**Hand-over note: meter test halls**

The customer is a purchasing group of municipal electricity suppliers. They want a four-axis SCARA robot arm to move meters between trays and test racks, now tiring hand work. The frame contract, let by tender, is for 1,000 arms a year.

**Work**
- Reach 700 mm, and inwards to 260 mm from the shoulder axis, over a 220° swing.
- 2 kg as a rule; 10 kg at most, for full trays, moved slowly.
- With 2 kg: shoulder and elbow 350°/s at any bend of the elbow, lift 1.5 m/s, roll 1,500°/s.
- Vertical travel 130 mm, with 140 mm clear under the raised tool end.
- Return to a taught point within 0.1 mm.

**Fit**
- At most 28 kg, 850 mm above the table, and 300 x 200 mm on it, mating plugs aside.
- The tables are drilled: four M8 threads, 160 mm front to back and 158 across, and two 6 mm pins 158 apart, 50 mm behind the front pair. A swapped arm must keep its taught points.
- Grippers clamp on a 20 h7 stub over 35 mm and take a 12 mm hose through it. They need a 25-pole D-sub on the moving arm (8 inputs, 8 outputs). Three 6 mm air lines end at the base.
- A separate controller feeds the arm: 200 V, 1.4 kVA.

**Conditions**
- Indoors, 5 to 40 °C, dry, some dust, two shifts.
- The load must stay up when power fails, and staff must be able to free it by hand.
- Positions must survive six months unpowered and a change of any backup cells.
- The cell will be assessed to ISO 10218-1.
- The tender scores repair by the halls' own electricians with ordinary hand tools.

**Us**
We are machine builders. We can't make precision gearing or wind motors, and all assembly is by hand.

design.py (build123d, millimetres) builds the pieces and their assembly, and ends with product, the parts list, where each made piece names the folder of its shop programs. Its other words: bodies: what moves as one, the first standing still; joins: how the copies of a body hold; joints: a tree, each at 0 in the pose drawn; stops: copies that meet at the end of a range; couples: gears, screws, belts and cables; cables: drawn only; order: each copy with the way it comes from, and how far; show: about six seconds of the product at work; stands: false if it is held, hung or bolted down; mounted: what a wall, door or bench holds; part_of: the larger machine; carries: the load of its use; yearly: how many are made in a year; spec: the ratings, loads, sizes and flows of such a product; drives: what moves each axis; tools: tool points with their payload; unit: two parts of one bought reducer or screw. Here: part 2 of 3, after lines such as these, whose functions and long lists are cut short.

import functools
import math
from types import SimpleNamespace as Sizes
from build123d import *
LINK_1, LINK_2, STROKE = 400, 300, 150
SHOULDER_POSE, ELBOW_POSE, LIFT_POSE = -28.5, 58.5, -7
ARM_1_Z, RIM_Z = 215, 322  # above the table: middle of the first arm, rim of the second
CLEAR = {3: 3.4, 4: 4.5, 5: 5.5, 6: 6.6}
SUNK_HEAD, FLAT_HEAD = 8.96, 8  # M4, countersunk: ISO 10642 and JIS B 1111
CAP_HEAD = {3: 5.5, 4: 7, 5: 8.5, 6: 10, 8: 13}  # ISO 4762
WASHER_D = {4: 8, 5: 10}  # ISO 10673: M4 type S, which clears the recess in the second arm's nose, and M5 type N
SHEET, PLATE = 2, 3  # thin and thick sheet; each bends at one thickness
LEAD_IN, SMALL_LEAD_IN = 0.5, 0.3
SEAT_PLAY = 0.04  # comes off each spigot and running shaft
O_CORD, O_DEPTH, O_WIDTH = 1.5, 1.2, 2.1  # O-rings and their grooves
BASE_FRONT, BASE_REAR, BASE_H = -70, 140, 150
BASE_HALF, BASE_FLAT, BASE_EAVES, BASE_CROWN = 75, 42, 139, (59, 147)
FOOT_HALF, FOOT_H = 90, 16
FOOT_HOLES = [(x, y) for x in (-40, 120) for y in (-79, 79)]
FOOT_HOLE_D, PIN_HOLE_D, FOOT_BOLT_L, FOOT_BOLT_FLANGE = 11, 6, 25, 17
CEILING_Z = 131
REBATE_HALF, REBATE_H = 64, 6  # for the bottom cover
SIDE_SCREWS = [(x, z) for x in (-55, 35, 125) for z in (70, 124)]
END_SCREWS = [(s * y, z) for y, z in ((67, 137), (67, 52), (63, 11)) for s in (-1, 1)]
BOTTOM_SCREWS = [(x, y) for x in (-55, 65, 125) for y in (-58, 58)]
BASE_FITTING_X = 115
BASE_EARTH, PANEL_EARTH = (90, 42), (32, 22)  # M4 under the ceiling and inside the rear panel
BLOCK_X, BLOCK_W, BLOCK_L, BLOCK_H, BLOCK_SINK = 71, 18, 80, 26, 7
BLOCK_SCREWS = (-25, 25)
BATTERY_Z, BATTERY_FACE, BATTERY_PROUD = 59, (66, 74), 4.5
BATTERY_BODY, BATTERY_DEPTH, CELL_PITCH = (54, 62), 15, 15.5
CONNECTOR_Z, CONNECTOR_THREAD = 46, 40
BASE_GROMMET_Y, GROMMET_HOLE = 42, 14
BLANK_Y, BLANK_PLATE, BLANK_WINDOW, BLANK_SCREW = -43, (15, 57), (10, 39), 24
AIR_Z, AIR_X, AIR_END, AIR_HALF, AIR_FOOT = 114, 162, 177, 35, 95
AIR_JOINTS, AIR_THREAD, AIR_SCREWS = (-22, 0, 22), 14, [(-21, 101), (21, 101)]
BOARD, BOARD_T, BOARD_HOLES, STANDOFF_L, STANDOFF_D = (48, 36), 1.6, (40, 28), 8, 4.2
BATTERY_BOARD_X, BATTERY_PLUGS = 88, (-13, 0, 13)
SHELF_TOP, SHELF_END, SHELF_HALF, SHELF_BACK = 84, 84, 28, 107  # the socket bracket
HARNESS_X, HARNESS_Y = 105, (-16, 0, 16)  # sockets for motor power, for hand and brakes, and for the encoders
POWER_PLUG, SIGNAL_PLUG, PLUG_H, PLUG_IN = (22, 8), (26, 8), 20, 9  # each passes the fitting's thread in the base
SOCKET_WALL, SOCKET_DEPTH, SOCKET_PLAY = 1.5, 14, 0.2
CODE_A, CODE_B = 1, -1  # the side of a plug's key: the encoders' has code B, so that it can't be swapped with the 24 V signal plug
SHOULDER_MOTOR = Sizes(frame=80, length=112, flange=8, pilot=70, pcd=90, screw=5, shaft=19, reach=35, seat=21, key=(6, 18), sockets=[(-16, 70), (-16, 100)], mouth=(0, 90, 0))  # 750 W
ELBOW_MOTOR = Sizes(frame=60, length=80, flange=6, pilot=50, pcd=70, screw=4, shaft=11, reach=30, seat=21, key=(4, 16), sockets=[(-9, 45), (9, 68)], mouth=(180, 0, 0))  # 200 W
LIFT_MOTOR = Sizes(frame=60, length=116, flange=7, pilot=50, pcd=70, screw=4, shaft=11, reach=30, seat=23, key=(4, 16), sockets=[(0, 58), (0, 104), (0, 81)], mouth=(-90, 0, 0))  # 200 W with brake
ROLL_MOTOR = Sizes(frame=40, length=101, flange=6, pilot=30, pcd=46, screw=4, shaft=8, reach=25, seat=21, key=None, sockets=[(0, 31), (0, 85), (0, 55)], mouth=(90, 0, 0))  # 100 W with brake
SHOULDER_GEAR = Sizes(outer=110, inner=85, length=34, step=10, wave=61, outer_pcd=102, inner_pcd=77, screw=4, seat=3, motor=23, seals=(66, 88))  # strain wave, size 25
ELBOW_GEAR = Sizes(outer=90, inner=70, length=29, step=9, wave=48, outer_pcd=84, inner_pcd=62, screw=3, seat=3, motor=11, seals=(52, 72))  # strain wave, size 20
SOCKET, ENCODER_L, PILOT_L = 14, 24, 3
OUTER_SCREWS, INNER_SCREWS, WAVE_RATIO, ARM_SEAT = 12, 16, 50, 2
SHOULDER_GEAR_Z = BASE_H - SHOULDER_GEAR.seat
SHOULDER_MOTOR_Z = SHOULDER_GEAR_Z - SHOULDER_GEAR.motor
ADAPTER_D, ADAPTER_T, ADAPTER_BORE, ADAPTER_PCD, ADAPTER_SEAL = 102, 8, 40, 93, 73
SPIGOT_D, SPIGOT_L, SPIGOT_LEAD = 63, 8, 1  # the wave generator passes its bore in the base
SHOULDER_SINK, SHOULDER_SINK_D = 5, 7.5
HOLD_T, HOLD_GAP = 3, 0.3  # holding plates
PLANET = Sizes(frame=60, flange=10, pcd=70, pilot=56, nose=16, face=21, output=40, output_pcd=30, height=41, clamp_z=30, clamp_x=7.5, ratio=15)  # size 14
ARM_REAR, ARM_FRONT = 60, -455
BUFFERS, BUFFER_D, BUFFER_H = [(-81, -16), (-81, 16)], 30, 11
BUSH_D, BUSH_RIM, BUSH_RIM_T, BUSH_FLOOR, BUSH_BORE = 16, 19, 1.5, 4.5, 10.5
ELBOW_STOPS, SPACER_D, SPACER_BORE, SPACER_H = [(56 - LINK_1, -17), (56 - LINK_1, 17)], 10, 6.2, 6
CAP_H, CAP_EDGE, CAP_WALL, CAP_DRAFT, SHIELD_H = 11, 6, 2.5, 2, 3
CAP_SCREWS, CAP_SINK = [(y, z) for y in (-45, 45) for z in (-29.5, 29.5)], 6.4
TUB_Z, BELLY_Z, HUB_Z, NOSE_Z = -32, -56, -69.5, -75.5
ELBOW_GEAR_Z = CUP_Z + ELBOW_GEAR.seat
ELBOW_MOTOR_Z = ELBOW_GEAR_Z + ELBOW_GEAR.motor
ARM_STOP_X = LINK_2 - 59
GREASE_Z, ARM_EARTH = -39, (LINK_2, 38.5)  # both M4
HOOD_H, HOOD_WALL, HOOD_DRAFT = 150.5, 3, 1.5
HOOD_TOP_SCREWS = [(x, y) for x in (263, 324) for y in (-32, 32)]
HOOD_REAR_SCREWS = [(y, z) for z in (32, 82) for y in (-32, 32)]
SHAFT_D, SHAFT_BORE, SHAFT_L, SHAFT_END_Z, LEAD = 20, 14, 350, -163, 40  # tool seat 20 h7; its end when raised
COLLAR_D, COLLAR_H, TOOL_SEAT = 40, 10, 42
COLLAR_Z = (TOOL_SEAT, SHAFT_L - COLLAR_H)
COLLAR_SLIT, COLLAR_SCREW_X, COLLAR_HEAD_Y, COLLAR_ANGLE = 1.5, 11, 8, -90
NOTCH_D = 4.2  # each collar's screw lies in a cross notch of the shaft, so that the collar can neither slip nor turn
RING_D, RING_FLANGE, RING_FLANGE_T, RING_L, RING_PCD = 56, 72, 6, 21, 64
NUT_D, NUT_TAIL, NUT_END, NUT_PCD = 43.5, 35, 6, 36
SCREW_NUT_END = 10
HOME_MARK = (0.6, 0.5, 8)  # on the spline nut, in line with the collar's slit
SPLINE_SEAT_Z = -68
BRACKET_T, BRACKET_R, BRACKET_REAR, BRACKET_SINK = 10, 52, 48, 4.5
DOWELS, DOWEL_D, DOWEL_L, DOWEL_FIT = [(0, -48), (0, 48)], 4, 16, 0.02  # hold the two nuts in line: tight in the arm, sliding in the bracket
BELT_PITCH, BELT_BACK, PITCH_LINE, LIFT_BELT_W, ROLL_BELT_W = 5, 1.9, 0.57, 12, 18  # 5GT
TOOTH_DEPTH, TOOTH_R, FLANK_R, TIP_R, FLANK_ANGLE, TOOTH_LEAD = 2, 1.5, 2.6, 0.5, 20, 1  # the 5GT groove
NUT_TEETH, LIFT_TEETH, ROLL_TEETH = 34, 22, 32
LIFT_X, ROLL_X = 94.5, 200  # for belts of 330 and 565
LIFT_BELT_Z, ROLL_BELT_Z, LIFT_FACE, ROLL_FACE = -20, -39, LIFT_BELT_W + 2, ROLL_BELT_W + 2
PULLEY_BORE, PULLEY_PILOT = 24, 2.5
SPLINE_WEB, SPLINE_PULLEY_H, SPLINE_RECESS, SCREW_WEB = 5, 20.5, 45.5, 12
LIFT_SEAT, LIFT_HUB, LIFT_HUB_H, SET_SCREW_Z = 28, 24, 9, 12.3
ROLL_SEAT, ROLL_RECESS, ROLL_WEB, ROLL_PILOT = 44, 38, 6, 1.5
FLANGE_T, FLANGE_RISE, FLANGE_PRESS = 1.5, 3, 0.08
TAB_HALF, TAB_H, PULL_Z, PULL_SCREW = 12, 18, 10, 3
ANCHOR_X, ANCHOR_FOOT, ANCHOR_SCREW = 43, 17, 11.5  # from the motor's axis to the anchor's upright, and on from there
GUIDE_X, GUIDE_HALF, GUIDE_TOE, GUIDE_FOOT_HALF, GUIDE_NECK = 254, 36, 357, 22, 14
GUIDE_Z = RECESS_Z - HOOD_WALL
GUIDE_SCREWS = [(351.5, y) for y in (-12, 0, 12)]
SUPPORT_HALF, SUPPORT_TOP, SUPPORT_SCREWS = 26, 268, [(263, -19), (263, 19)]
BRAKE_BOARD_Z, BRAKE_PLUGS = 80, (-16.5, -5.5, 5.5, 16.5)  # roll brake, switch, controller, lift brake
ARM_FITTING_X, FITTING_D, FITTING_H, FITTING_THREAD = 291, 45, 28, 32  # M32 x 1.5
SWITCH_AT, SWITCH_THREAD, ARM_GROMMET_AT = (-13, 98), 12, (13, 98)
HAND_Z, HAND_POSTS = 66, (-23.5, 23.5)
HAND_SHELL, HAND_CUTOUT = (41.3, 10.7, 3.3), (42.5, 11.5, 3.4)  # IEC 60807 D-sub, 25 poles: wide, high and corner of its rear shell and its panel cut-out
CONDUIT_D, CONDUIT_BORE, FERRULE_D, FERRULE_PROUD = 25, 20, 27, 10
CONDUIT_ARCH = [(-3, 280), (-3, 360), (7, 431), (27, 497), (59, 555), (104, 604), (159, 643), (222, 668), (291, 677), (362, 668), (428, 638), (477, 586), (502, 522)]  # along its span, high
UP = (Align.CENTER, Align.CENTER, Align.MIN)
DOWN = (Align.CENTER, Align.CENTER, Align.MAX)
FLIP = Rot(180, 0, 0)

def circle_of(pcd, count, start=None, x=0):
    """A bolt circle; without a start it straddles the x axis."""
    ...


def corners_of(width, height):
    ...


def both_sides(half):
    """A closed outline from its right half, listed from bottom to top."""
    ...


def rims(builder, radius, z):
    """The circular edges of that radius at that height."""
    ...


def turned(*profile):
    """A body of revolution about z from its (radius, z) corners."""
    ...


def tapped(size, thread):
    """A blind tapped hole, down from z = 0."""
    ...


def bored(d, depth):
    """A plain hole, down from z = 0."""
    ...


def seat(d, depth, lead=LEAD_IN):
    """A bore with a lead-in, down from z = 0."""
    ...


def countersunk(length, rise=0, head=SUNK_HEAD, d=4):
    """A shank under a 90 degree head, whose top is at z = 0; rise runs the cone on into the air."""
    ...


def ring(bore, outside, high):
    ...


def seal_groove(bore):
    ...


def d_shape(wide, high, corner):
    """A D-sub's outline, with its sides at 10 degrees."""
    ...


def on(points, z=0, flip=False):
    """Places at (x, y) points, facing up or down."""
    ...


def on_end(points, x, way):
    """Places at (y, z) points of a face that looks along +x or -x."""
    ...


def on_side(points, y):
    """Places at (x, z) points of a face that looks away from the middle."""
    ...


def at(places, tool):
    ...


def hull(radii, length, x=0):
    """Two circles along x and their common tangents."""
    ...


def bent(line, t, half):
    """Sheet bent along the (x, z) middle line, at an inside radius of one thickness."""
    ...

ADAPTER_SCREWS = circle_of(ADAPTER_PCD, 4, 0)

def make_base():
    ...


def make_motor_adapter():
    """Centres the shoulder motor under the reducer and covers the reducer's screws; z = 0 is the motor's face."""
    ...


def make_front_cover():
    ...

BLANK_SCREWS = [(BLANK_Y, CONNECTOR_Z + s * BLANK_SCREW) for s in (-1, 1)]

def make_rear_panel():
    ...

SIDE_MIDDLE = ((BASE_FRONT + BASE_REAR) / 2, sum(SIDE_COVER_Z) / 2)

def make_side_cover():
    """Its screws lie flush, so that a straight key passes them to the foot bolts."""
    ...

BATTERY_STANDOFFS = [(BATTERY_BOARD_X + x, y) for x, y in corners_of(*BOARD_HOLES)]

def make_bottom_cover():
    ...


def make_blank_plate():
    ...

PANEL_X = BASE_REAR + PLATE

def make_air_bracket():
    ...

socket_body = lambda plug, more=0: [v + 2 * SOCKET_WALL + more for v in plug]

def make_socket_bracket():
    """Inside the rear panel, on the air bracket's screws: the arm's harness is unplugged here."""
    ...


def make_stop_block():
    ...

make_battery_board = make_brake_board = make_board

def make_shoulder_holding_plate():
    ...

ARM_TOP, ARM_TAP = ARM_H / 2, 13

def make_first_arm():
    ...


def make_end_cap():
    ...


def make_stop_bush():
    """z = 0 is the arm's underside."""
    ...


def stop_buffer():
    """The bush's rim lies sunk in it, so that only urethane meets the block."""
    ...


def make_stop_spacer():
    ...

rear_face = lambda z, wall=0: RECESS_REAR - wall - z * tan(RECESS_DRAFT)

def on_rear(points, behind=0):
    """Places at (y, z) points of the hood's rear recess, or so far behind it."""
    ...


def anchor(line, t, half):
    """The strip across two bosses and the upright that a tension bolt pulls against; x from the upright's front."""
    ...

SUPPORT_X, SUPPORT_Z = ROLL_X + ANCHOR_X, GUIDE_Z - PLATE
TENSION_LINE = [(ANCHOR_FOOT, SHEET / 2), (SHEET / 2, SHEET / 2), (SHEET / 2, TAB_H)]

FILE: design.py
SUPPORT_LINE = [(ANCHOR_FOOT, PLATE / 2), (PLATE / 2, PLATE / 2), (PLATE / 2, SUPPORT_Z - PLATE / 2), (SUPPORT_TOP - SUPPORT_X, SUPPORT_Z - PLATE / 2)]
BRAKE_STANDOFFS = [(y, BRAKE_BOARD_Z + z) for y, z in corners_of(*BOARD_HOLES)]


def make_tension_bracket():
    return anchor(TENSION_LINE, SHEET, TAB_HALF)


def make_support_plate():
    """Props the harness guide, carries the brake board and anchors the roll belt's tension bolt."""
    with BuildPart() as plate:
        add(anchor(SUPPORT_LINE, PLATE, SUPPORT_HALF))
        add(at(on_end(BRAKE_STANDOFFS, PLATE, 1), bored(STANDOFF_D, PLATE)), mode=Mode.SUBTRACT)
        add(at(on([(x - SUPPORT_X, y) for x, y in SUPPORT_SCREWS], SUPPORT_Z), bored(3, PLATE)), mode=Mode.SUBTRACT)
    return plate.part


GUIDE_LINE = [(GUIDE_X, GUIDE_Z - PLATE / 2), *[(rear_face(z, HOOD_WALL + PLATE / 2), z) for z in (GUIDE_Z - PLATE / 2, PLATE / 2)], (GUIDE_TOE, PLATE / 2)]


def make_harness_guide():
    """Carries the conduit, the hand connector and the brake release switch, and holds the hood."""
    with BuildPart() as guide:
        add(bent(GUIDE_LINE, PLATE, GUIDE_HALF))
        with BuildSketch(Plane(on_rear([(0, 0)])[0])):  # narrow foot
            with Locations([(s * (GUIDE_FOOT_HALF + GUIDE_HALF / 2), 0) for s in (-1, 1)]):
                RectangleRounded(GUIDE_HALF, 2 * GUIDE_NECK, 2)
        extrude(amount=GUIDE_HALF, both=True, mode=Mode.SUBTRACT)
        add(Pos(ARM_FITTING_X, 0, GUIDE_Z) * bored(FITTING_THREAD + 0.5, PLATE), mode=Mode.SUBTRACT)
        add(at(on(SUPPORT_SCREWS, GUIDE_Z) + on(GUIDE_SCREWS, PLATE), bored(CLEAR[3], PLATE)), mode=Mode.SUBTRACT)
        add(at(on(HOOD_TOP_SCREWS, GUIDE_Z), bored(3, PLATE)), mode=Mode.SUBTRACT)
        add(at(on_rear(HOOD_REAR_SCREWS + [(y, HAND_Z) for y in HAND_POSTS], HOOD_WALL - 1), bored(3, PLATE + 2)), mode=Mode.SUBTRACT)
        add([on_rear([p], HOOD_WALL - 1)[0] * bored(d, PLATE + 2) for p, d in ((SWITCH_AT, SWITCH_THREAD + 0.2), (ARM_GROMMET_AT, GROMMET_HOLE))], mode=Mode.SUBTRACT)
        with BuildSketch(Plane(on_rear([(0, HAND_Z)], HOOD_WALL - 1)[0])):
            add(d_shape(*HAND_CUTOUT))
        extrude(amount=-PLATE - 2, mode=Mode.SUBTRACT)
    return guide.part


# ================================================================ pulleys and collars
tip_d = lambda teeth: round(teeth * BELT_PITCH / math.pi - 2 * PITCH_LINE, 2)


def groove_centres(teeth):
    """Of the root, flank and tip arcs on the +y side of the groove that lies on the x axis."""
    root = Vector(tip_d(teeth) / 2 - TOOTH_DEPTH + TOOTH_R, 0)
    flank = root + Vector(0, TOOTH_R - FLANK_R).rotate(Axis.Z, FLANK_ANGLE)
    a, b, c = flank.length, tip_d(teeth) / 2 - TIP_R, FLANK_R + TIP_R
    return root, flank, flank.normalized().rotate(Axis.Z, math.degrees(math.acos((a * a + b * b - c * c) / (2 * a * b)))) * b


def toothed(teeth):
    """The section of a 5GT pulley: round roots, curved flanks and rounded tips."""
    root, flank, tip = groove_centres(teeth)
    low, high, land = *[flank + (p - flank).normalized() * FLANK_R for p in (root, tip)], tip.normalized() * tip_d(teeth) / 2
    with BuildLine() as groove:
        side = TangentArc(low, high, tangent=Vector(1, 0).rotate(Axis.Z, FLANK_ANGLE))
        TangentArc(high, land, tangent=side % 1)
        mirror(about=Plane.XZ)
        ThreePointArc(low, root - Vector(TOOTH_R, 0), (low.X, -low.Y))
        RadiusArc(land, Vector(land.X, -land.Y).rotate(Axis.Z, 360 / teeth), -tip_d(teeth) / 2)
    with BuildSketch() as section:
        with BuildLine():
            add([Rot(0, 0, 360 * k / teeth) * edge for k in range(teeth) for edge in groove.edges()])
        make_face()
    return section.sketch


def nut_pulley_blank(high):
    """The teeth are bevelled at the end over which the belt goes on."""
    r = tip_d(NUT_TEETH) / 2
    with BuildPart() as blank:
        extrude(toothed(NUT_TEETH), high, dir=(0, 0, 1))
        add(turned((r - TOOTH_LEAD - 1, high + 1), (r + 1, high - TOOTH_LEAD - 1), (r + 1, high + 1)), mode=Mode.SUBTRACT)
    return blank.part


def make_spline_nut_pulley():
    with BuildPart() as pulley:
        add(nut_pulley_blank(SPLINE_PULLEY_H))
        add([FLIP * seat(NUT_D, PULLEY_PILOT), Pos(0, 0, SPLINE_PULLEY_H) * bored(SPLINE_RECESS, SPLINE_PULLEY_H - PULLEY_PILOT - SPLINE_WEB)], mode=Mode.SUBTRACT)
        Hole(PULLEY_BORE / 2)
        with Locations(on(circle_of(NUT_PCD, 6), PULLEY_PILOT + SPLINE_WEB)):
            Hole(CLEAR[5] / 2, SPLINE_WEB)
    return pulley.part


def make_screw_nut_pulley():
    with BuildPart() as pulley:
        add(nut_pulley_blank(PULLEY_PILOT + SCREW_WEB))
        add(FLIP * seat(NUT_D, PULLEY_PILOT), mode=Mode.SUBTRACT)
        Hole(PULLEY_BORE / 2)
        with Locations(circle_of(NUT_PCD, 4)):
            Hole(CLEAR[5] / 2)
    return pulley.part


LIFT_SEAT_Z, ROLL_SEAT_Z = LIFT_FACE / 2 + FLANGE_T, ROLL_FACE / 2 + FLANGE_T  # drive pulleys: z from the middle of the belt
LIFT_PULLEY_TOP = LIFT_FACE / 2 + LIFT_HUB_H
ROLL_PULLEY_TOP = PLATE - PLANET.face + ROLL_PILOT - ROLL_BELT_Z
keyway_to = lambda motor: motor.shaft / 2 + motor.key[0] * 0.45  # DIN 6885


def make_lift_pulley():
    with BuildPart() as pulley:
        extrude(toothed(LIFT_TEETH), LIFT_FACE / 2, both=True)
        Cylinder((LIFT_SEAT + FLANGE_PRESS) / 2, 2 * LIFT_SEAT_Z)
        Cylinder(LIFT_HUB / 2, LIFT_PULLEY_TOP, align=UP)
        chamfer(rims(pulley, (LIFT_SEAT + FLANGE_PRESS) / 2, LIFT_SEAT_Z) + rims(pulley, (LIFT_SEAT + FLANGE_PRESS) / 2, -LIFT_SEAT_Z), 0.3)
        add(Pos(0, 0, LIFT_PULLEY_TOP) * seat(LIFT_MOTOR.shaft, LIFT_PULLEY_TOP + LIFT_SEAT_Z), mode=Mode.SUBTRACT)
        Box(keyway_to(LIFT_MOTOR), LIFT_MOTOR.key[0], 2 * LIFT_PULLEY_TOP, align=(Align.MIN, Align.CENTER, Align.CENTER), mode=Mode.SUBTRACT)
        add(at(on_end([(0, SET_SCREW_Z)], LIFT_HUB / 2, 1), bored(4, LIFT_HUB / 2)), mode=Mode.SUBTRACT)
    return pulley.part


def make_roll_pulley():
    web = ROLL_PULLEY_TOP - ROLL_PILOT - ROLL_WEB
    with BuildPart() as pulley:
        extrude(toothed(ROLL_TEETH), ROLL_FACE / 2, both=True)
        Cylinder((ROLL_SEAT + FLANGE_PRESS) / 2, 2 * ROLL_SEAT_Z)
        Cylinder(ROLL_SEAT / 2 - 0.3, ROLL_PULLEY_TOP, align=UP)
        chamfer(rims(pulley, (ROLL_SEAT + FLANGE_PRESS) / 2, ROLL_SEAT_Z) + rims(pulley, (ROLL_SEAT + FLANGE_PRESS) / 2, -ROLL_SEAT_Z), 0.3)
        add([Pos(0, 0, ROLL_PULLEY_TOP) * seat(PLANET.output, ROLL_PILOT), Pos(0, 0, web) * bored(ROLL_RECESS, web + ROLL_SEAT_Z)], mode=Mode.SUBTRACT)
        Hole(20 / 2)
        with Locations(on(circle_of(PLANET.output_pcd, 6), web + ROLL_WEB)):
            Hole(CLEAR[4] / 2, ROLL_WEB)
    return pulley.part


flange_d = lambda teeth: round(tip_d(teeth) + 2 * FLANGE_RISE)


def pulley_flange(teeth, bore):
    """Keeps the belt on its pulley; the belt's side is bevelled outside the teeth."""
    with BuildPart() as flange:
        add(turned((bore / 2, 0), (flange_d(teeth) / 2, 0), (flange_d(teeth) / 2, FLANGE_T - 0.5), (flange_d(teeth) / 2 - 2.5, FLANGE_T), (bore / 2, FLANGE_T)))
    return flange.part


def make_lift_flange():
    return pulley_flange(LIFT_TEETH, LIFT_SEAT)


def make_roll_flange():
    return pulley_flange(ROLL_TEETH, ROLL_SEAT)


COLLAR_PLACES = [Pos(0, 0, z) * Rot(0, 0, COLLAR_ANGLE) for z in COLLAR_Z]
COLLAR_SCREW = Pos(COLLAR_SCREW_X, COLLAR_HEAD_Y, COLLAR_H / 2) * Rot(-90, 0, 0)


def make_stop_collar():
    with BuildPart() as collar:
        Cylinder(COLLAR_D / 2, COLLAR_H, align=UP)
        Hole(SHAFT_D / 2)
        chamfer(collar.edges().filter_by(GeomType.CIRCLE), LEAD_IN)
        Box(COLLAR_D, COLLAR_SLIT, COLLAR_H, align=(Align.MIN, Align.CENTER, Align.MIN), mode=Mode.SUBTRACT)
        add([COLLAR_SCREW * FLIP * bored(7.5, COLLAR_D), COLLAR_SCREW * bored(CLEAR[4], COLLAR_HEAD_Y), COLLAR_SCREW * bored(4, COLLAR_D)], mode=Mode.SUBTRACT)
    return collar.part


# ================================================================ bought units, each to its outside sizes
def socket_places(motor):
    """The mouths of a motor's power, encoder and brake sockets."""
    return [Pos(motor.frame / 2 + SOCKET / 2 - 2, y, -back) * Rot(*motor.mouth) * Pos(0, 0, SOCKET / 2) for y, back in motor.sockets]


def servo_case(motor):
    """An AC servo motor's stator, encoder and sockets; the shaft points up from its flange at z = 0."""
    relief, journal, core = CAP_HEAD[motor.screw] / 2 + motor.screw / 4, motor.shaft / 2 + 1.5, motor.frame / 4
    with BuildPart() as case:
        with BuildSketch():
            Rectangle(motor.frame, motor.frame)
            Circle(motor.pcd / 2 + motor.screw + 2, mode=Mode.INTERSECT)
        extrude(amount=ENCODER_L - motor.length)
        with BuildSketch(Plane.XY.offset(ENCODER_L - motor.length)):
            RectangleRounded(motor.frame - 2, motor.frame - 2, motor.frame / 4)
        extrude(amount=-ENCODER_L)
        chamfer(case.edges().group_by(Axis.Z)[0], 1.5)
        Cylinder((motor.pilot - SEAT_PLAY) / 2, PILOT_L, align=UP)
        chamfer(case.edges().group_by(Axis.Z)[-1], SMALL_LEAD_IN)
        with BuildSketch(Plane.XY.offset(-motor.flange)):
            with PolarLocations(motor.pcd / 2 + 10, 4, 45):
                SlotCenterToCenter(20, 2 * relief)
        extrude(amount=-motor.length, mode=Mode.SUBTRACT)
        add(at(on(circle_of(motor.pcd, 4)), bored(CLEAR[motor.screw], motor.flange)), mode=Mode.SUBTRACT)
        with Locations(socket_places(motor)):
            Box(SOCKET, SOCKET, SOCKET, align=DOWN)
            Box(9, 9, 6, align=DOWN, mode=Mode.SUBTRACT)
            with Locations((4.5, 0, 0)):
                Box(1.5, 3, 6, align=DOWN, mode=Mode.SUBTRACT)
        back = ENCODER_L + 6 - motor.length
        add(turned((0, PILOT_L), (0, back - 16), (4.03, back - 16), (4.03, back - 0.05), (core + 0.5, back - 0.05), (core + 0.5, -11.95), (journal + 0.03, -11.95), (journal + 0.03, PILOT_L)), mode=Mode.SUBTRACT)
    return case.part


def key_place(motor):
    width, length = motor.key
    return Pos(motor.shaft / 2 - 0.6 * width - 0.1, 0, motor.reach - motor.seat + 1.5 + length / 2) * Rot(0, 90, 0)


def key(motor):
    """DIN 6885 A."""
    with BuildPart() as part:
        with BuildSketch():
            SlotOverall(motor.key[1], motor.key[0])
        extrude(amount=motor.key[0])
    return part.part


def servo_rotor(motor, end_thread=False):
    r, journal, core, back, shoulder = motor.shaft / 2 - 0.01, motor.shaft / 2 + 1.5, motor.frame / 4, ENCODER_L + 6 - motor.length, motor.reach - motor.seat
    with BuildPart() as rotor:
        add(turned((0, back - 15), (4, back - 15), (4, back), (core, back), (core, -12), (journal, -12), (journal, shoulder), (r, shoulder), (r, motor.reach - LEAD_IN), (r - LEAD_IN, motor.reach), (0, motor.reach)))
        if motor.key:
            add(key_place(motor) * key(motor), mode=Mode.SUBTRACT)
        if end_thread:
            add(Pos(0, 0, motor.reach) * tapped(4, 8), mode=Mode.SUBTRACT)
    return rotor.part


ROLLER = 3.5  # half the diagonal of a crossed roller
ring_taps = lambda gear: (gear.screw, circle_of(gear.inner_pcd, INNER_SCREWS), 0, 2 * gear.screw)


def circular_spline(gear):
    """With the inner race of the crossed-roller bearing; z = 0 is its face toward the motor."""
    r, wave, top = (gear.inner - SEAT_PLAY) / 2, gear.wave / 2, gear.length - 7
    race = (gear.step + top) / 2
    with BuildPart() as spline:
        add(turned((wave + 1.1, 0), (r - LEAD_IN, 0), (r, LEAD_IN), (r, race - ROLLER), (r - ROLLER, race), (r, race + ROLLER), (r, top), (wave + 3, top), (wave + 3, 14), (wave + 1.1, 14)))
        add(at(on(circle_of(gear.inner_pcd, INNER_SCREWS), 0, True), tapped(gear.screw, 2 * gear.screw)), mode=Mode.SUBTRACT)
        add(seal_groove(gear.seals[0]), mode=Mode.SUBTRACT)
    return spline.part


def flexspline(gear):
    """The hat with the outer race."""
    r, out, wave, end = gear.inner / 2 + 0.02, (gear.outer - SEAT_PLAY) / 2, gear.wave / 2, gear.length
    race = (gear.step + end - 7) / 2
    with BuildPart() as hat:
        add(turned((wave + 0.03, 3), (wave + 1.05, 3), (wave + 1.05, 14), (wave + 0.7, 15), (wave + 0.7, end - 5), (r, end - 5), (r, race + ROLLER), (r - ROLLER, race), (r, race - ROLLER),
                   (r, gear.step), (out - LEAD_IN, gear.step), (out, gear.step + LEAD_IN), (out, end - LEAD_IN), (out - LEAD_IN, end), (r - 4, end), (r - 4, end - 4.3), (wave + 0.03, end - 4.3)))
        add(at(on(circle_of(gear.outer_pcd, OUTER_SCREWS), end), bored(CLEAR[gear.screw], end)), mode=Mode.SUBTRACT)
        add(Pos(0, 0, end - O_DEPTH) * seal_groove(gear.seals[1]), mode=Mode.SUBTRACT)
    return hat.part


def wave_generator(gear, motor):
    """Cam and thin ball bearing; z as on the motor."""
    bore, hub, wave, z = motor.shaft / 2, motor.shaft / 2 + 5.5, gear.wave / 2, gear.motor
    low, high = motor.reach - motor.seat, motor.reach + HOLD_GAP
    with BuildPart() as cam:
        add(turned((bore, low + LEAD_IN), (bore + LEAD_IN, low), (hub, low), (hub, z + 4), (wave - 6, z + 4), (wave - 6, z + 5.5), (wave - 1.5, z + 5.5), (wave - 1.5, z + 4), (wave, z + 4),
                   (wave, z + 12.5), (wave - LEAD_IN, z + 13), (wave - 1.5, z + 13), (wave - 1.5, z + 11.5), (wave - 6, z + 11.5), (wave - 6, z + 13), (hub, z + 13), (hub, high), (bore, high)))
        Box(keyway_to(motor), motor.key[0], high, align=(Align.MIN, Align.CENTER, Align.MIN), mode=Mode.SUBTRACT)
    return cam.part


CLAMP_SCREW = Pos(PLANET.clamp_x, 3, PLANET.clamp_z) * Rot(-90, 0, 0)
SIDE_CAP = Pos(PLANET.clamp_x, ROLL_MOTOR.frame / 2 + 3, PLANET.clamp_z) * Rot(-90, 0, 0)


def planet_case():
    p, motor = PLANET, ROLL_MOTOR
    with BuildPart() as case:
        with BuildSketch():
            Rectangle(p.frame, p.frame)
            Circle(p.pcd / 2 + 5, mode=Mode.INTERSECT)
            with Locations(circle_of(p.pcd, 4)):
                Circle(CLEAR[5] / 2, mode=Mode.SUBTRACT)
        extrude(amount=p.flange)
        add(turned((0, -p.nose), (p.pilot / 2 - 1, -p.nose), (p.pilot / 2, 1 - p.nose), (p.pilot / 2, 20), (0, 20)))
        with BuildSketch(Plane.XY.offset(20)):
            Rectangle(motor.frame + 6, motor.frame + 6)
            Circle(p.pilot / 2, mode=Mode.INTERSECT)
        extrude(amount=p.height - 20)
        r = p.output / 2 + 0.03
        add(turned((0, -p.nose), (r, -p.nose), (r, -10.05), (23.5, -10.05), (23.5, 14.05), (7.03, 14.05), (7.03, p.clamp_z - 5.1), (13.5, p.clamp_z - 5.1), (13.5, p.height - PILOT_L - 0.5), (motor.pilot / 2, p.height - PILOT_L - 0.5), (motor.pilot / 2, p.height), (0, p.height)), mode=Mode.SUBTRACT)
        add([SIDE_CAP * bored(7, 20), *at(on(circle_of(motor.pcd, 4), p.height), tapped(motor.screw, 7))], mode=Mode.SUBTRACT)
    return case.part


def planet_output():
    p, r = PLANET, (PLANET.output - SEAT_PLAY) / 2
    with BuildPart() as carrier:
        add(turned((0, -p.face), (r - LEAD_IN, -p.face), (r, LEAD_IN - p.face), (r, -10), (23, -10), (23, 14), (4.03, 14), (4.03, 2), (0, 2)))
        add(at(on(circle_of(p.output_pcd, 6), -p.face, True), tapped(4, 7)), mode=Mode.SUBTRACT)
    return carrier.part


def planet_input():
    """Sun pinion and slit coupling."""
    r, top = ROLL_MOTOR.shaft / 2, PLANET.clamp_z + 5
    with BuildPart() as sun:
        add(turned((0, 3), (4, 3), (4, 14.1), (7, 14.1), (7, top - 10), (11.5, top - 10), (11.5, top), (r + LEAD_IN, top), (r, top - LEAD_IN), (r, 15), (0, 15)))
        with Locations((0, 0, top)):
            Box(12, 1, 12, align=(Align.MIN, Align.CENTER, Align.MAX), mode=Mode.SUBTRACT)
        add([CLAMP_SCREW * FLIP * bored(6, 10), CLAMP_SCREW * bored(CLEAR[3], 3), CLAMP_SCREW * bored(3, 14)], mode=Mode.SUBTRACT)
    return sun.part


def side_cap():
    return turned((0, -3), (3.6, -3), (3.6, 0), (4.5, 0), (4.5, 1), (0, 1))


JOURNAL, BALL_R, BALL_DEPTH = 46, 1.6, 0.9


def nut_ring():
    """The flanged outer ring of a nut's angular-contact bearing; z = 0 is the flange's free face."""
    r, out = JOURNAL / 2 + 0.03, (RING_D - SEAT_PLAY) / 2
    with BuildPart() as ring:
        add(turned((r, 0), (RING_FLANGE / 2, 0), (RING_FLANGE / 2, RING_FLANGE_T), (out, RING_FLANGE_T), (out, RING_L - LEAD_IN), (out - LEAD_IN, RING_L), (r, RING_L), (r, 16), (r - 2, 14), (r - 2, 7), (r, 5)))
        add(at(on(circle_of(RING_PCD, 6, 0), RING_FLANGE_T), bored(CLEAR[4], RING_FLANGE_T)), mode=Mode.SUBTRACT)
    return ring.part


def rotary_nut(length, end, screws, ridges):
    """z as on its ring; the pulley goes on the top end."""
    r, top, nose = JOURNAL / 2, RING_L + end, (NUT_D - SEAT_PLAY) / 2
    bore, foot = SHAFT_D / 2 + 0.03, RING_L + end - length
    with BuildPart() as nut:
        add(turned((bore, foot + LEAD_IN), (bore + LEAD_IN, foot), (NUT_TAIL / 2 - 1, foot), (NUT_TAIL / 2, foot + 1), (NUT_TAIL / 2, 0), (r, 0), (r, 5), (r - 2, 7), (r - 2, 14), (r, 16), (r, RING_L),
                   (nose, RING_L), (nose, top - LEAD_IN), (nose - LEAD_IN, top), (bore + LEAD_IN, top), (bore, top - LEAD_IN)))
        add(at(on(circle_of(NUT_PCD, screws), top), tapped(5, 8)), mode=Mode.SUBTRACT)
        if ridges:  # the rows of balls
            with Locations((0, 0, foot + 4)):
                with PolarLocations(SHAFT_D / 2 + BALL_R - BALL_DEPTH, 4, 45):
                    Cylinder(BALL_R - 0.03, length - 8, align=UP)
            with Locations(Rot(0, 0, COLLAR_ANGLE) * Pos(NUT_TAIL / 2, 0, foot)):
                Box(*HOME_MARK, align=UP, mode=Mode.SUBTRACT)
    return nut.part


def spline_shaft():
    """Hollow, with four straight grooves and a right-hand ball track, and its ends notched to order; z = 0 is the tool end."""
    r, track = SHAFT_D / 2, SHAFT_D / 2 + BALL_R - BALL_DEPTH
    with BuildPart() as turn:
        with BuildLine():
            path = Helix(LEAD, LEAD / 2, track + 0.2)
        with BuildSketch(Plane(path @ 0, z_dir=path % 0)):
            Circle(BALL_R + 0.4)
        sweep(is_frenet=True)
    with BuildPart() as shaft:
        add(turned((SHAFT_BORE / 2, 0), (r - LEAD_IN, 0), (r, LEAD_IN), (r, SHAFT_L - LEAD_IN), (r - LEAD_IN, SHAFT_L), (SHAFT_BORE / 2, SHAFT_L)))
        for k in range(int((SHAFT_L - TOOL_SEAT - COLLAR_H) / (LEAD / 2))):
            add(Pos(0, 0, TOOL_SEAT + COLLAR_H + 10 + k * LEAD / 2) * Rot(0, 0, 180 * k + 20) * turn.part, mode=Mode.SUBTRACT)
        with PolarLocations(track, 4, 45):
            Cylinder(BALL_R, SHAFT_L, align=UP, mode=Mode.SUBTRACT)
        add([place * COLLAR_SCREW * bored(NOTCH_D, SHAFT_D) for place in COLLAR_PLACES], mode=Mode.SUBTRACT)
    return shaft.part


def belt(teeth, centres, wide):
    """Round the nut pulley at the origin and the drive pulley."""
    radii = (tip_d(NUT_TEETH) / 2, tip_d(teeth) / 2)
    lean = math.degrees(math.asin((radii[0] - radii[1]) / centres))
    with BuildPart() as band:
        with BuildSketch():
            add(hull([r + BELT_BACK for r in radii], centres))
            add(hull(radii, centres), mode=Mode.SUBTRACT)
            spans = range(3 * BELT_PITCH, int(centres) - 2 * BELT_PITCH, BELT_PITCH)
            with Locations([Rot(0, 0, -s * lean) * Pos(x, s * (radii[0] - 0.3)) for x in spans for s in (-1, 1)]):
                Circle(1.4)
        extrude(amount=wide / 2, both=True)
    return band.part


def hexagon(across, z0, z1):
    with BuildPart() as prism:
        with BuildSketch(Plane.XY.offset(z0)):
            RegularPolygon(across / 2, 6, major_radius=False)
        extrude(amount=z1 - z0)
    return prism.part


def lock_nut(thread, across, high):
    with BuildPart() as nut:
        add(hexagon(across, 0, high))
        Hole(thread / 2)
    return nut.part


def nylon_nut(thread):
    """ISO 10511."""
    across, high, top = {4: (7, 3.2, 5), 5: (8, 4.7, 6.2)}[thread]
    with BuildPart() as nut:
        add([hexagon(across, 0, high), turned((0, high), (0.47 * across, high), (0.4 * across, top), (0, top))])
        Hole(thread / 2)
    return nut.part


LUG_T, LUG_BARREL, LUG_H = 0.8, 7, 8


def earth_lug():
    """A toothed ring terminal with its barrel turned up."""
    with BuildPart() as lug:
        with BuildSketch():
            add(hull((4, 2), LUG_BARREL))
            Circle(4.3 / 2, mode=Mode.SUBTRACT)
        extrude(amount=LUG_T)
        with Locations((LUG_BARREL, 0)):
            Cylinder(1.9, LUG_H, align=UP)
    return lug.part


FITTING_TAIL, FITTING_FLOOR = 12, 8


def conduit_fitting():
    r = FITTING_D / 2
    with BuildPart() as fitting:
        add(turned((CONDUIT_BORE / 2 + 2, -FITTING_TAIL), (FITTING_THREAD / 2, -FITTING_TAIL), (FITTING_THREAD / 2, 0), (r, 0), (r, 5), (r - 1.5, 5), (r - 1.5, 6.5), (r, 6.5), (r - 1, FITTING_H),
                   (FERRULE_D / 2, FITTING_H), (FERRULE_D / 2, FITTING_FLOOR), (CONDUIT_BORE / 2, FITTING_FLOOR)))
        fillet(rims(fitting, r - 1, FITTING_H), 6)
        with Locations((0, 0, 8)):
            with PolarLocations(r + 0.8, 6):
                Box(5, FITTING_D, FITTING_H, align=UP, mode=Mode.SUBTRACT)
    return fitting.part


def conduit_ferrule():
    return ring(CONDUIT_D + 0.2, FERRULE_D, FITTING_H + FERRULE_PROUD - FITTING_FLOOR)


def harness_socket(plug, code=CODE_A):
    """Snaps into the bracket, whose top is at z = 0."""
    (long, wide), top = socket_body(plug), SOCKET_WALL
    with BuildPart() as socket:
        with BuildSketch():
            RectangleRounded(long, wide, 0.5)
        extrude(amount=-SOCKET_DEPTH)
        Box(long + 3, wide + 3, top, align=UP)
        with BuildSketch(Plane.XZ):  # barbs under the bracket
            Polygon(*both_sides([(long / 2 - 0.1, -SHEET - 4), (long / 2 + 0.6, -SHEET)]), align=None)
        extrude(amount=wide / 4, both=True)
        with Locations((0, 0, top)):
            Box(plug[0] + SOCKET_PLAY, plug[1] + SOCKET_PLAY, PLUG_IN, align=DOWN, mode=Mode.SUBTRACT)
            with Locations((code * plug[0] / 4, plug[1] / 2)):  # keyway
                Box(2 + SOCKET_PLAY, 1.6, PLUG_IN, align=DOWN, mode=Mode.SUBTRACT)
        with Locations((0, 0, top - PLUG_IN)):  # takes the plug's latches
            Box(4 + SOCKET_PLAY, plug[1] + 1.2, 3, align=UP, mode=Mode.SUBTRACT)
    return socket.part


def harness_plug(plug, code=CODE_A):
    with BuildPart() as body:
        Box(*plug, PLUG_H, align=UP)
        chamfer(body.edges().group_by(Axis.Z)[0], LEAD_IN)
        with Locations((code * plug[0] / 4, plug[1] / 2, 1)):  # key
            Box(2, 1.4, PLUG_H - 1, align=UP)
        with BuildSketch(Plane.YZ):  # latches
            Polygon(*both_sides([(plug[1] / 2 - 0.1, 1), (plug[1] / 2 + 0.5, 3)]), align=None)
        extrude(amount=2, both=True)
    return body.part


CONNECTOR_TAIL, CONNECTOR_NUT = 16, 46


def base_connector():
    with BuildPart() as shell:
        add(turned((0, -CONNECTOR_TAIL), (CONNECTOR_THREAD / 2, -CONNECTOR_TAIL), (CONNECTOR_THREAD / 2, 0), (21, 0), (21, 28), (19, 30), (15, 30), (15, 14), (0, 14)))
        add([hexagon(CONNECTOR_NUT, 0, 6), hexagon(CONNECTOR_NUT - 2, 12, 26)])
        add(Pos(0, 0, 30) * bored(30, 16), mode=Mode.SUBTRACT)
        with Locations((0, 15, 14)):
            Box(3, 3, 14, align=UP)
    return shell.part


def grommet():
    return turned((0, -PLATE - 1.5), (8, -PLATE - 1.5), (8, -PLATE), (GROMMET_HOLE / 2, -PLATE), (GROMMET_HOLE / 2, 0), (10, 0), (9, 2.5), (6, 2.5), (5, 0), (0, 0))


def air_joint():
    with BuildPart() as union:
        add(turned((3, -12), (5.5, -12), (5.5, -9), (AIR_THREAD / 2, -9), (AIR_THREAD / 2, 16), (4.5, 16), (4.5, 18), (6, 18), (6, 20), (3, 20)))
        add(hexagon(17, 0, 5))
        Hole(3)
    return union.part


def brake_switch():
    with BuildPart() as switch:
        add(bored(SWITCH_THREAD, 16))
        Box(15, 15, 2, align=UP)
        Box(11, 11, 5, align=UP)
    return switch.part

def hand_socket():
    with BuildPart() as socket:
        with BuildSketch():
            RectangleRounded(53, 12.5, 1)
            with Locations([(y, 0) for y in HAND_POSTS]):
                Circle(3.1 / 2, mode=Mode.SUBTRACT)
        extrude(amount=1)
        with BuildSketch(Plane.XY.offset(1)) as shell:
            Trapezoid(38.4, 7.9, 80)
            fillet(shell.vertices(), 2)
        extrude(amount=6)
        with BuildSketch(Plane.XY.offset(7)):
            for count, y in ((13, -1.42), (12, 1.42)):
                with Locations((0, y)):
                    with GridLocations(2.77, 1, count, 1):
                        Rectangle(1.1, 1.1)
        extrude(amount=-4, mode=Mode.SUBTRACT)
        with BuildSketch():
            add(d_shape(*HAND_SHELL))
        extrude(amount=-7)
    return socket.part


def jack_post():
    with BuildPart() as post:
        add([turned(*shank(3, 5), (0, 0)), hexagon(4.8, 0, 5)])
        add(Pos(0, 0, 5) * bored(2.6, 4), mode=Mode.SUBTRACT)
    return post.part


CELL_D, CELL_BAY, CELL_L, CELL_Z = 14.3, 14.6, 50.3, -5.8  # IEC 60086 AA
LID, LID_T, LID_CATCH = (58, 66), 2, (14, 0.5)


def battery_case():
    wide, high = BATTERY_BODY
    with BuildPart() as case:
        with BuildSketch():
            RectangleRounded(*BATTERY_FACE, 2)
        extrude(amount=BATTERY_PROUD)
        with BuildSketch():
            RectangleRounded(wide, high, 1.5)
        extrude(amount=-BATTERY_DEPTH)
        with BuildSketch(Plane.XZ):  # barbs behind the cover
            Polygon(*both_sides([(wide / 2 - 0.1, -SHEET - 4), (wide / 2 + 0.7, -SHEET)]), align=None)
        extrude(amount=8, both=True)
        with Locations((0, 0, BATTERY_PROUD)):
            Box(*LID, LID_T, align=DOWN, mode=Mode.SUBTRACT)
        with Locations((0, 0, BATTERY_PROUD - LID_T)):  # takes the lid's catches
            Box(LID_CATCH[0] + 0.4, LID[1] + 2 * LID_CATCH[1], LID_T / 2, align=UP, mode=Mode.SUBTRACT)
        with Locations((0, 0, BATTERY_PROUD)):
            Box(wide - 3, high - 4, BATTERY_PROUD - CELL_Z + CELL_D / 2, align=DOWN, mode=Mode.SUBTRACT)
        with Locations([(x * CELL_PITCH, s * (CELL_L + 4) / 2, CELL_Z - CELL_D / 2) for x in (-1, 0, 1) for s in (-1, 1)]):  # contacts
            Box(8, 4, 11, align=UP)
        with Locations([(x * CELL_PITCH, 0, CELL_Z - CELL_D / 2) for x in (-1.5, -0.5, 0.5, 1.5)]):  # cradles
            Box(CELL_PITCH - CELL_BAY, 30, 9, align=UP)
    return case.part


def battery_lid():
    with BuildPart() as lid:
        Box(LID[0] - 0.2, LID[1] - 0.2, LID_T, align=UP)
        with BuildSketch(Plane.YZ):  # catches
            Polygon(*both_sides([(LID[1] / 2 - 0.1, 0), (LID[1] / 2 + LID_CATCH[1] - 0.1, LID_T / 2)]), align=None)
        extrude(amount=LID_CATCH[0] / 2, both=True)
        with Locations((0, LID[1] / 2 - 5, LID_T)):
            Box(14, 3, 1.2, align=DOWN, mode=Mode.SUBTRACT)
    return lid.part


def cell():
    return turned((0, 0), (CELL_D / 2, 0), (CELL_D / 2, CELL_L - 1.2), (2.55, CELL_L - 1.2), (2.55, CELL_L), (0, CELL_L))


def o_ring(bore):
    with BuildPart() as seal:
        Torus((bore + O_CORD) / 2, O_CORD / 2)
    return seal.part


def shank(d, length):
    return [(0, -length), (d * 0.39, -length), (d / 2, d * 0.12 - length), (d / 2, 0)]


@functools.cache
def cap_screw(d, length, flange=0):
    """ISO 4762; with a flange, its captive washer."""
    r, high, washer = CAP_HEAD[d] / 2, d + d / 5 * bool(flange), [(flange / 2, 0), (flange / 2, d / 5)] if flange else []
    with BuildPart() as screw:
        add(turned(*shank(d, length), *washer, (r, high - d), (r, high - d / 10), (r - d / 10, high), (0, high)))
        add(hexagon({3: 2.5, 4: 3, 5: 4, 6: 5, 8: 6}[d], high - 0.55 * d, high), mode=Mode.SUBTRACT)
    return screw.part


def washer_screw(d, length):
    """ISO 10644: a cap screw whose plain washer is rolled captive on it."""
    return cap_screw(d, length - d / 5, WASHER_D[d])


def flat_screw(length):
    """JIS B 1111 M4, countersunk."""
    with BuildPart() as screw:
        add(countersunk(length, 0, FLAT_HEAD))
        Box(4, 0.8, 1.6, align=DOWN, mode=Mode.SUBTRACT)
        Box(0.8, 4, 1.6, align=DOWN, mode=Mode.SUBTRACT)
    return screw.part


def dowel():
    with BuildPart() as pin:
        Cylinder(DOWEL_D / 2, DOWEL_L, align=UP)
        chamfer(pin.edges().filter_by(GeomType.CIRCLE), SMALL_LEAD_IN)
    return pin.part


@functools.cache
def pan_screw(d, length, truss=False):
    """ISO 7045, ISO 7049 for the tapping size, and JIS B 1111 for the wide M3 truss head."""
    r, high = (3.45, 1.9) if truss else {2.9: (2.75, 2.4), 3: (2.8, 2.4), 4: (4, 3.1)}[d]
    with BuildPart() as screw:
        add(turned(*shank(d, length), (r, 0), (r, high), (0, high)))
        fillet(rims(screw, r, high), 0.58 * high)
        with Locations((0, 0, high)):
            Box(r, d / 5, high / 2, align=DOWN, mode=Mode.SUBTRACT)
            Box(d / 5, r, high / 2, align=DOWN, mode=Mode.SUBTRACT)
    return screw.part


def tension_bolt(length):
    """ISO 4017 M3."""
    with BuildPart() as bolt:
        add([turned(*shank(PULL_SCREW, length), (0, 0)), hexagon(5.5, 0, 2)])
    return bolt.part


def grease_plug():
    with BuildPart() as screw:
        add(countersunk(8))
        add(hexagon(2.5, -1.5, 0), mode=Mode.SUBTRACT)
    return screw.part


def clinch_stud(d, length):
    return turned((0, 0), *[(r, -z) for r, z in reversed(shank(d, length))])


def set_screw(d, length):
    with BuildPart() as screw:
        add(turned(*shank(d, length), (0, 0)))
        add(hexagon(2, -2, 0), mode=Mode.SUBTRACT)
    return screw.part


# ================================================================ where things stand
TABLE = Pos(0, 0, FOOT_BOLT_L - FOOT_H)  # the table's top; the foot bolts go into it, and z = 0 is at their tips
ARM_1 = TABLE * Rot(0, 0, SHOULDER_POSE) * Pos(0, 0, ARM_1_Z)
ARM_2 = ARM_1 * Pos(-LINK_1, 0, RIM_Z - ARM_1_Z) * Rot(0, 0, ELBOW_POSE) * Pos(-LINK_2, 0, 0)
SHAFT = ARM_2 * Pos(0, 0, SHAFT_END_Z + LIFT_POSE)
UPRIGHT = Location(Plane.YZ)
FRONT = TABLE * Pos(BASE_FRONT - SHEET, 0, BATTERY_Z) * Rot(0, 0, 180) * UPRIGHT
REAR = TABLE * Pos(PANEL_X, 0, 0) * UPRIGHT
CAPS = [ARM_1 * Pos(ARM_REAR, 0, 0) * UPRIGHT, ARM_1 * Pos(ARM_FRONT, 0, 0) * Rot(0, 0, 180) * UPRIGHT]
SHOULDER_DRIVE, SHOULDER_IN = TABLE * Pos(0, 0, SHOULDER_MOTOR_Z), TABLE * Pos(0, 0, SHOULDER_GEAR_Z)
SHOULDER_OUT = Rot(0, 0, SHOULDER_POSE) * SHOULDER_IN
ELBOW_DRIVE = ARM_2 * Pos(LINK_2, 0, ELBOW_MOTOR_Z) * Rot(0, 0, -90) * FLIP
ELBOW_IN = ARM_2 * Pos(LINK_2, 0, ELBOW_GEAR_Z) * FLIP
ELBOW_OUT = ARM_1 * Pos(-LINK_1, 0, RIM_Z - ARM_1_Z + ELBOW_GEAR_Z) * FLIP
LIFT_DRIVE = ARM_2 * Pos(LIFT_X, 0, PLATE) * Rot(0, 0, 90) * FLIP
LIFT_PULLEY = ARM_2 * Pos(LIFT_X, 0, LIFT_BELT_Z) * Rot(0, 0, 90)
ROLL_GEAR = ARM_2 * Pos(ROLL_X, 0, PLATE) * Rot(0, 0, 180)
ROLL_DRIVE = ARM_2 * Pos(ROLL_X, 0, PLATE + PLANET.height) * Rot(0, 0, -90) * FLIP
ROLL_PULLEY = ARM_2 * Pos(ROLL_X, 0, ROLL_BELT_Z)
SPLINE_UNIT = ARM_2 * Pos(0, 0, SPLINE_SEAT_Z - RING_FLANGE_T)
SCREW_UNIT = ARM_2 * Pos(0, 0, BRACKET_T + RING_FLANGE_T) * Rot(0, 0, 90) * FLIP
SCREW_PULLEY = SCREW_UNIT * Pos(0, 0, RING_L + SCREW_NUT_END - PULLEY_PILOT)
COLLARS = [SHAFT * place for place in COLLAR_PLACES]
BASE_FITTING, ARM_FITTING = TABLE * Pos(BASE_FITTING_X, 0, BASE_H), ARM_2 * Pos(ARM_FITTING_X, 0, GUIDE_Z)
BATTERY_BOARD = TABLE * Pos(BATTERY_BOARD_X, 0, REBATE_H - SHEET + STANDOFF_L)
BRAKE_BOARD = ARM_2 * Pos(SUPPORT_X + STANDOFF_L, 0, BRAKE_BOARD_Z) * UPRIGHT
SWITCH, ARM_GROMMET, HAND = (ARM_2 * p for p in on_rear([SWITCH_AT, ARM_GROMMET_AT, (0, HAND_Z)], HOOD_WALL))
LUGS = [TABLE * Pos(*BASE_EARTH, CEILING_Z) * FLIP, ARM_2 * Pos(*ARM_EARTH, ELBOW_MOTOR_Z), REAR * Pos(*PANEL_EARTH, -PLATE) * FLIP]
PULL = [ARM_2 * Pos(x + ANCHOR_X, 0, PULL_Z) * Rot(0, 90, 0) for x in (LIFT_X, ROLL_X)]
HARNESS = [TABLE * Pos(HARNESS_X, y, SHELF_TOP) for y in HARNESS_Y]
PLUGGED = [place * Pos(0, 0, SOCKET_WALL - PLUG_IN) for place in HARNESS]
flange_ends = lambda z: [Pos(0, 0, -z), Pos(0, 0, z) * FLIP]
under = lambda frame, places: [frame * place for place in places]

# ================================================================ leads
X, Y, Z = Vector(1, 0, 0), Vector(0, 1, 0), Vector(0, 0, 1)
spot = lambda frame, *point: (frame * Pos(*point)).position
way = lambda frame, vector: (spot(frame, *vector) - frame.position).normalized()
SPAN = Vector(ARM_FITTING.position.X - BASE_FITTING_X, ARM_FITTING.position.Y).normalized()
ACROSS = Z.cross(SPAN)


def through(body, frame, *points):
    """Points of a lead, each with its direction."""
    return [[body, list(spot(frame, *point)), list(way(frame, heading))] for point, heading in points]


def into(body, mouth, depth=5):
    return through(body, mouth, ((0, 0, -depth), -Z))


def arch(out=0, side=0):
    """From fitting to fitting, so far outside and beside the conduit's middle."""
    middle = [spot(BASE_FITTING, 0, 0, FITTING_H / 2), *[spot(TABLE, BASE_FITTING_X, 0, z) + SPAN * s for s, z in CONDUIT_ARCH], spot(ARM_FITTING, 0, 0, FITTING_H / 2)]
    headings = [Z, *[((b - a).normalized() + (c - b).normalized()).normalized() for a, b, c in zip(middle, middle[1:], middle[2:])], -Z]
    bodies = ["base"] * 3 + ["first arm"] * (len(middle) - 5) + ["second arm"] * 2
    return [[body, list(p + h.cross(ACROSS) * out + ACROSS * side), list(h)] for body, p, h in zip(bodies, middle, headings)]


def from_connector(y, z):
    return through("base", TABLE, ((PANEL_X - CONNECTOR_TAIL, y, CONNECTOR_Z + z), -X))


BUNDLE_R = 6.5  # the ring of leads in the conduit


def arm_lead(slot, plug, along, *route):
    """From so far along a plug in the base through the conduit; slot is its angle in the bundle, None the middle."""
    x, y = (0, 0) if slot is None else (BUNDLE_R * math.cos(math.radians(slot)), BUNDLE_R * math.sin(math.radians(slot)))
    shift = spot(ARM_FITTING, x, y, 0) - ARM_FITTING.position
    out, side = shift.dot(SPAN), shift.dot(ACROSS)
    rise = ACROSS * side - SPAN * out
    return [*through("base", PLUGGED[plug], ((along, 0, PLUG_H), Z)), *through("base", TABLE * Pos(rise), ((BASE_FITTING_X, 0, CEILING_Z + 4), Z)),
            *arch(out, side), *through("second arm", ARM_FITTING, ((x, y, -FITTING_TAIL - 1), -Z)), *route]


to_socket = lambda k, along=0: through("base", HARNESS[k], ((along, 0, -SOCKET_DEPTH), Z))
in_arm = lambda *points: through("second arm", ARM_2, *points)
in_base = lambda *points: through("base", TABLE, *points)
plugs = lambda body, frame, motor: [into(body, frame * place) for place in socket_places(motor)]
SHOULDER_PLUGS, ELBOW_PLUGS = plugs("base", SHOULDER_DRIVE, SHOULDER_MOTOR), plugs("second arm", ELBOW_DRIVE, ELBOW_MOTOR)
LIFT_PLUGS, ROLL_PLUGS = plugs("second arm", LIFT_DRIVE, LIFT_MOTOR), plugs("second arm", ROLL_DRIVE, ROLL_MOTOR)
battery_plug = lambda k, heading: through("base", BATTERY_BOARD, ((BATTERY_PLUGS[k], 0, BOARD_T), heading))
brake_plug = lambda k, heading: through("second arm", BRAKE_BOARD, ((BRAKE_PLUGS[k], 0, BOARD_T), heading))
to_lug = lambda body, k: through(body, LUGS[k], ((LUG_BARREL, 0, LUG_H), -Z))
lead = lambda d, colour, points: {"d": d, "finish": colour + " rubber", "through": points}

if __name__ == "__main__":
    cover_screw, small_screw, collar, nut_bearing = pan_screw(4, 8), pan_screw(3, 6), make_stop_collar(), nut_ring()
    assembly = Compound(children=[
        TABLE * make_base(),  # Base-1
        *at(under(TABLE, on(FOOT_HOLES, FOOT_H)), cap_screw(8, FOOT_BOLT_L, FOOT_BOLT_FLANGE)),  # Foot bolt
        TABLE * Pos(BASE_FRONT - SHEET, 0, 0) * UPRIGHT * make_front_cover(),  # Front cover-1
        TABLE * Pos(BASE_REAR, 0, 0) * UPRIGHT * make_rear_panel(),  # Rear panel-1
        *at(under(TABLE, on_side([SIDE_MIDDLE], PLATE - BASE_HALF) + on_side([SIDE_MIDDLE], BASE_HALF - PLATE)), make_side_cover()),  # Side cover
        TABLE * Pos(0, 0, REBATE_H - SHEET) * make_bottom_cover(),  # Bottom cover-1
        *at(under(TABLE, on_end(END_SCREWS, BASE_FRONT - SHEET, -1) + on_end(END_SCREWS, PANEL_X, 1)), cover_screw),  # End cover screw
        *at(under(TABLE, on_side(SIDE_SCREWS, -BASE_HALF) + on_side(SIDE_SCREWS, BASE_HALF)), flat_screw(10)),  # Side cover screw
        *at(under(TABLE, on(BOTTOM_SCREWS, REBATE_H - SHEET, True)), cover_screw),  # Bottom cover screw
        *at(LUGS, earth_lug()),  # Earth lug
        *at([lug * Pos(0, 0, LUG_T) for lug in LUGS[:2]], pan_screw(4, 6)),  # Earth screw
        LUGS[2] * Pos(0, 0, -PLATE) * clinch_stud(4, 10),  # Earth stud-1
        LUGS[2] * Pos(0, 0, LUG_T) * nylon_nut(4),  # Earth nut-1
        FRONT * battery_case(),  # Battery case-1
        FRONT * Pos(0, 0, BATTERY_PROUD - LID_T) * battery_lid(),  # Battery lid-1
        *at([FRONT * Pos(k * CELL_PITCH, 0, CELL_Z) * Rot(90 + 180 * k, 0, 0) * Pos(0, 0, -CELL_L / 2) for k in (-1, 0, 1)], cell()),  # Cell
        *at(under(TABLE, on(BATTERY_STANDOFFS, REBATE_H - SHEET)), ring(3, STANDOFF_D, STANDOFF_L)),  # Base standoff
        BATTERY_BOARD * make_battery_board(),  # Battery board-1
        *at(under(BATTERY_BOARD, on(corners_of(*BOARD_HOLES), BOARD_T)), small_screw),  # Battery board screw
        REAR * Pos(0, CONNECTOR_Z) * base_connector(),  # Base connector-1
        REAR * Pos(0, CONNECTOR_Z, -PLATE) * FLIP * lock_nut(CONNECTOR_THREAD, CONNECTOR_NUT, 7),  # Connector nut-1
        *at([REAR * Pos(BASE_GROMMET_Y, CONNECTOR_Z), ARM_GROMMET], grommet()),  # Grommet
        REAR * Pos(BLANK_Y, CONNECTOR_Z) * make_blank_plate(),  # Blank plate-1
        TABLE * Pos(PANEL_X, 0, AIR_Z) * make_air_bracket(),  # Air bracket-1
        *at(under(REAR, on(BLANK_SCREWS, SHEET)), small_screw),  # Panel screw
        *at(under(REAR, on(AIR_SCREWS, SHEET)), pan_screw(3, 8)),  # Air bracket screw
        TABLE * Pos(BASE_REAR, 0, SHELF_TOP) * make_socket_bracket(),  # Socket bracket-1
        HARNESS[0] * harness_socket(POWER_PLUG),  # Power socket-1
        HARNESS[1] * harness_socket(SIGNAL_PLUG),  # Signal socket-1
        HARNESS[2] * harness_socket(SIGNAL_PLUG, CODE_B),  # Encoder socket-1
        PLUGGED[0] * harness_plug(POWER_PLUG),  # Power plug-1
        PLUGGED[1] * harness_plug(SIGNAL_PLUG),  # Signal plug-1
        PLUGGED[2] * harness_plug(SIGNAL_PLUG, CODE_B),  # Encoder plug-1
        *at(under(TABLE, on([(AIR_X, y) for y in AIR_JOINTS], AIR_Z)), air_joint()),  # Air joint
        *at(under(TABLE, on([(AIR_X, y) for y in AIR_JOINTS], AIR_Z - SHEET, True)), lock_nut(AIR_THREAD, 17, 4)),  # Air joint nut
        TABLE * Pos(BLOCK_X, 0, BASE_H) * make_stop_block(),  # Stop block-1
        *at(under(TABLE, on([(BLOCK_X, y) for y in BLOCK_SCREWS], BASE_H + BLOCK_H - BLOCK_SINK)), cap_screw(6, 30)),  # Stop block screw
        *at([BASE_FITTING, ARM_FITTING], conduit_fitting()),  # Conduit fitting
        *at([place * Pos(0, 0, FITTING_FLOOR) for place in (BASE_FITTING, ARM_FITTING)], conduit_ferrule()),  # Conduit ferrule
        # shoulder
        SHOULDER_DRIVE * servo_case(SHOULDER_MOTOR),  # Shoulder motor-1
        SHOULDER_DRIVE * servo_rotor(SHOULDER_MOTOR, True),  # Shoulder rotor-1
        SHOULDER_DRIVE * key_place(SHOULDER_MOTOR) * key(SHOULDER_MOTOR),  # Shoulder key-1
        SHOULDER_DRIVE * Pos(0, 0, O_DEPTH / 2) * o_ring(ADAPTER_SEAL),  # Shoulder O-ring-1
        SHOULDER_DRIVE * make_motor_adapter(),  # Motor adapter-1
        SHOULDER_DRIVE * Pos(0, 0, ADAPTER_T + O_DEPTH / 2) * o_ring(SPIGOT_D),  # Adapter O-ring-1
        *at(under(SHOULDER_DRIVE, on(ADAPTER_SCREWS, 0, True)), cap_screw(4, 16)),  # Adapter screw
        *at(under(SHOULDER_DRIVE, on(circle_of(SHOULDER_MOTOR.pcd, 4), -SHOULDER_MOTOR.flange, True)), washer_screw(5, 16)),  # Shoulder motor screw
        SHOULDER_DRIVE * wave_generator(SHOULDER_GEAR, SHOULDER_MOTOR),  # Shoulder wave generator-1
        SHOULDER_DRIVE * Pos(0, 0, SHOULDER_MOTOR.reach + HOLD_GAP) * make_shoulder_holding_plate(),  # Shoulder holding plate-1
        SHOULDER_DRIVE * Pos(0, 0, SHOULDER_MOTOR.reach + HOLD_GAP + HOLD_T) * cap_screw(4, 10),  # Shoulder end screw-1
        SHOULDER_IN * circular_spline(SHOULDER_GEAR),  # Shoulder circular spline-1
        *at(under(SHOULDER_DRIVE, on(circle_of(SHOULDER_GEAR.inner_pcd, INNER_SCREWS), ADAPTER_T + SHOULDER_SINK, True)), cap_screw(4, 16)),  # Shoulder inner screw
        SHOULDER_OUT * flexspline(SHOULDER_GEAR),  # Shoulder flexspline-1
        *at(under(SHOULDER_OUT, on(circle_of(SHOULDER_GEAR.outer_pcd, OUTER_SCREWS), SHOULDER_GEAR.step, True)), cap_screw(4, 30)),  # Shoulder outer screw
        SHOULDER_OUT * Pos(0, 0, SHOULDER_GEAR.length - O_DEPTH / 2) * o_ring(SHOULDER_GEAR.seals[1]),  # Large reducer seal-1
        SHOULDER_IN * Pos(0, 0, O_DEPTH / 2) * o_ring(SHOULDER_GEAR.seals[0]),  # Shoulder reducer seal-1
        ELBOW_OUT * Pos(0, 0, ELBOW_GEAR.length - O_DEPTH / 2) * o_ring(ELBOW_GEAR.seals[1]),  # Reducer seal-1
        ELBOW_IN * Pos(0, 0, O_DEPTH / 2) * o_ring(ELBOW_GEAR.seals[0]),  # Small reducer seal-1
        # first arm
        ARM_1 * make_first_arm(),  # First arm-1
        *at(CAPS, make_end_cap()),  # End cap
        *at([cap * p for cap in CAPS for p in on(CAP_SCREWS, CAP_WALL)], pan_screw(3, 8)),  # End cap screw
        *at(under(ARM_1, on(BUFFERS, -ARM_TOP, True)), make_stop_bush()),  # Stop bush
        *at(under(ARM_1, on(BUFFERS, -ARM_TOP, True)), stop_buffer()),  # Stop buffer
        *at(under(ARM_1, on(BUFFERS, -ARM_TOP - BUSH_FLOOR, True)), cap_screw(6, 16)),  # Buffer screw
        *at(under(ARM_1, on(ELBOW_STOPS, ARM_TOP)) + [ARM_2 * Pos(ARM_STOP_X, 0, BELLY_Z) * FLIP], make_stop_spacer()),  # Stop spacer
        *at(under(ARM_1, on(ELBOW_STOPS, ARM_TOP + SPACER_H)) + [ARM_2 * Pos(ARM_STOP_X, 0, BELLY_Z - SPACER_H) * FLIP], cap_screw(6, 20)),  # Stop screw
        # elbow
        ELBOW_OUT * flexspline(ELBOW_GEAR),  # Elbow flexspline-1
        *at(under(ELBOW_OUT, on(circle_of(ELBOW_GEAR.outer_pcd, OUTER_SCREWS), ELBOW_GEAR.step, True)), cap_screw(3, 25)),  # Elbow outer screw
        ELBOW_IN * circular_spline(ELBOW_GEAR),  # Elbow circular spline-1
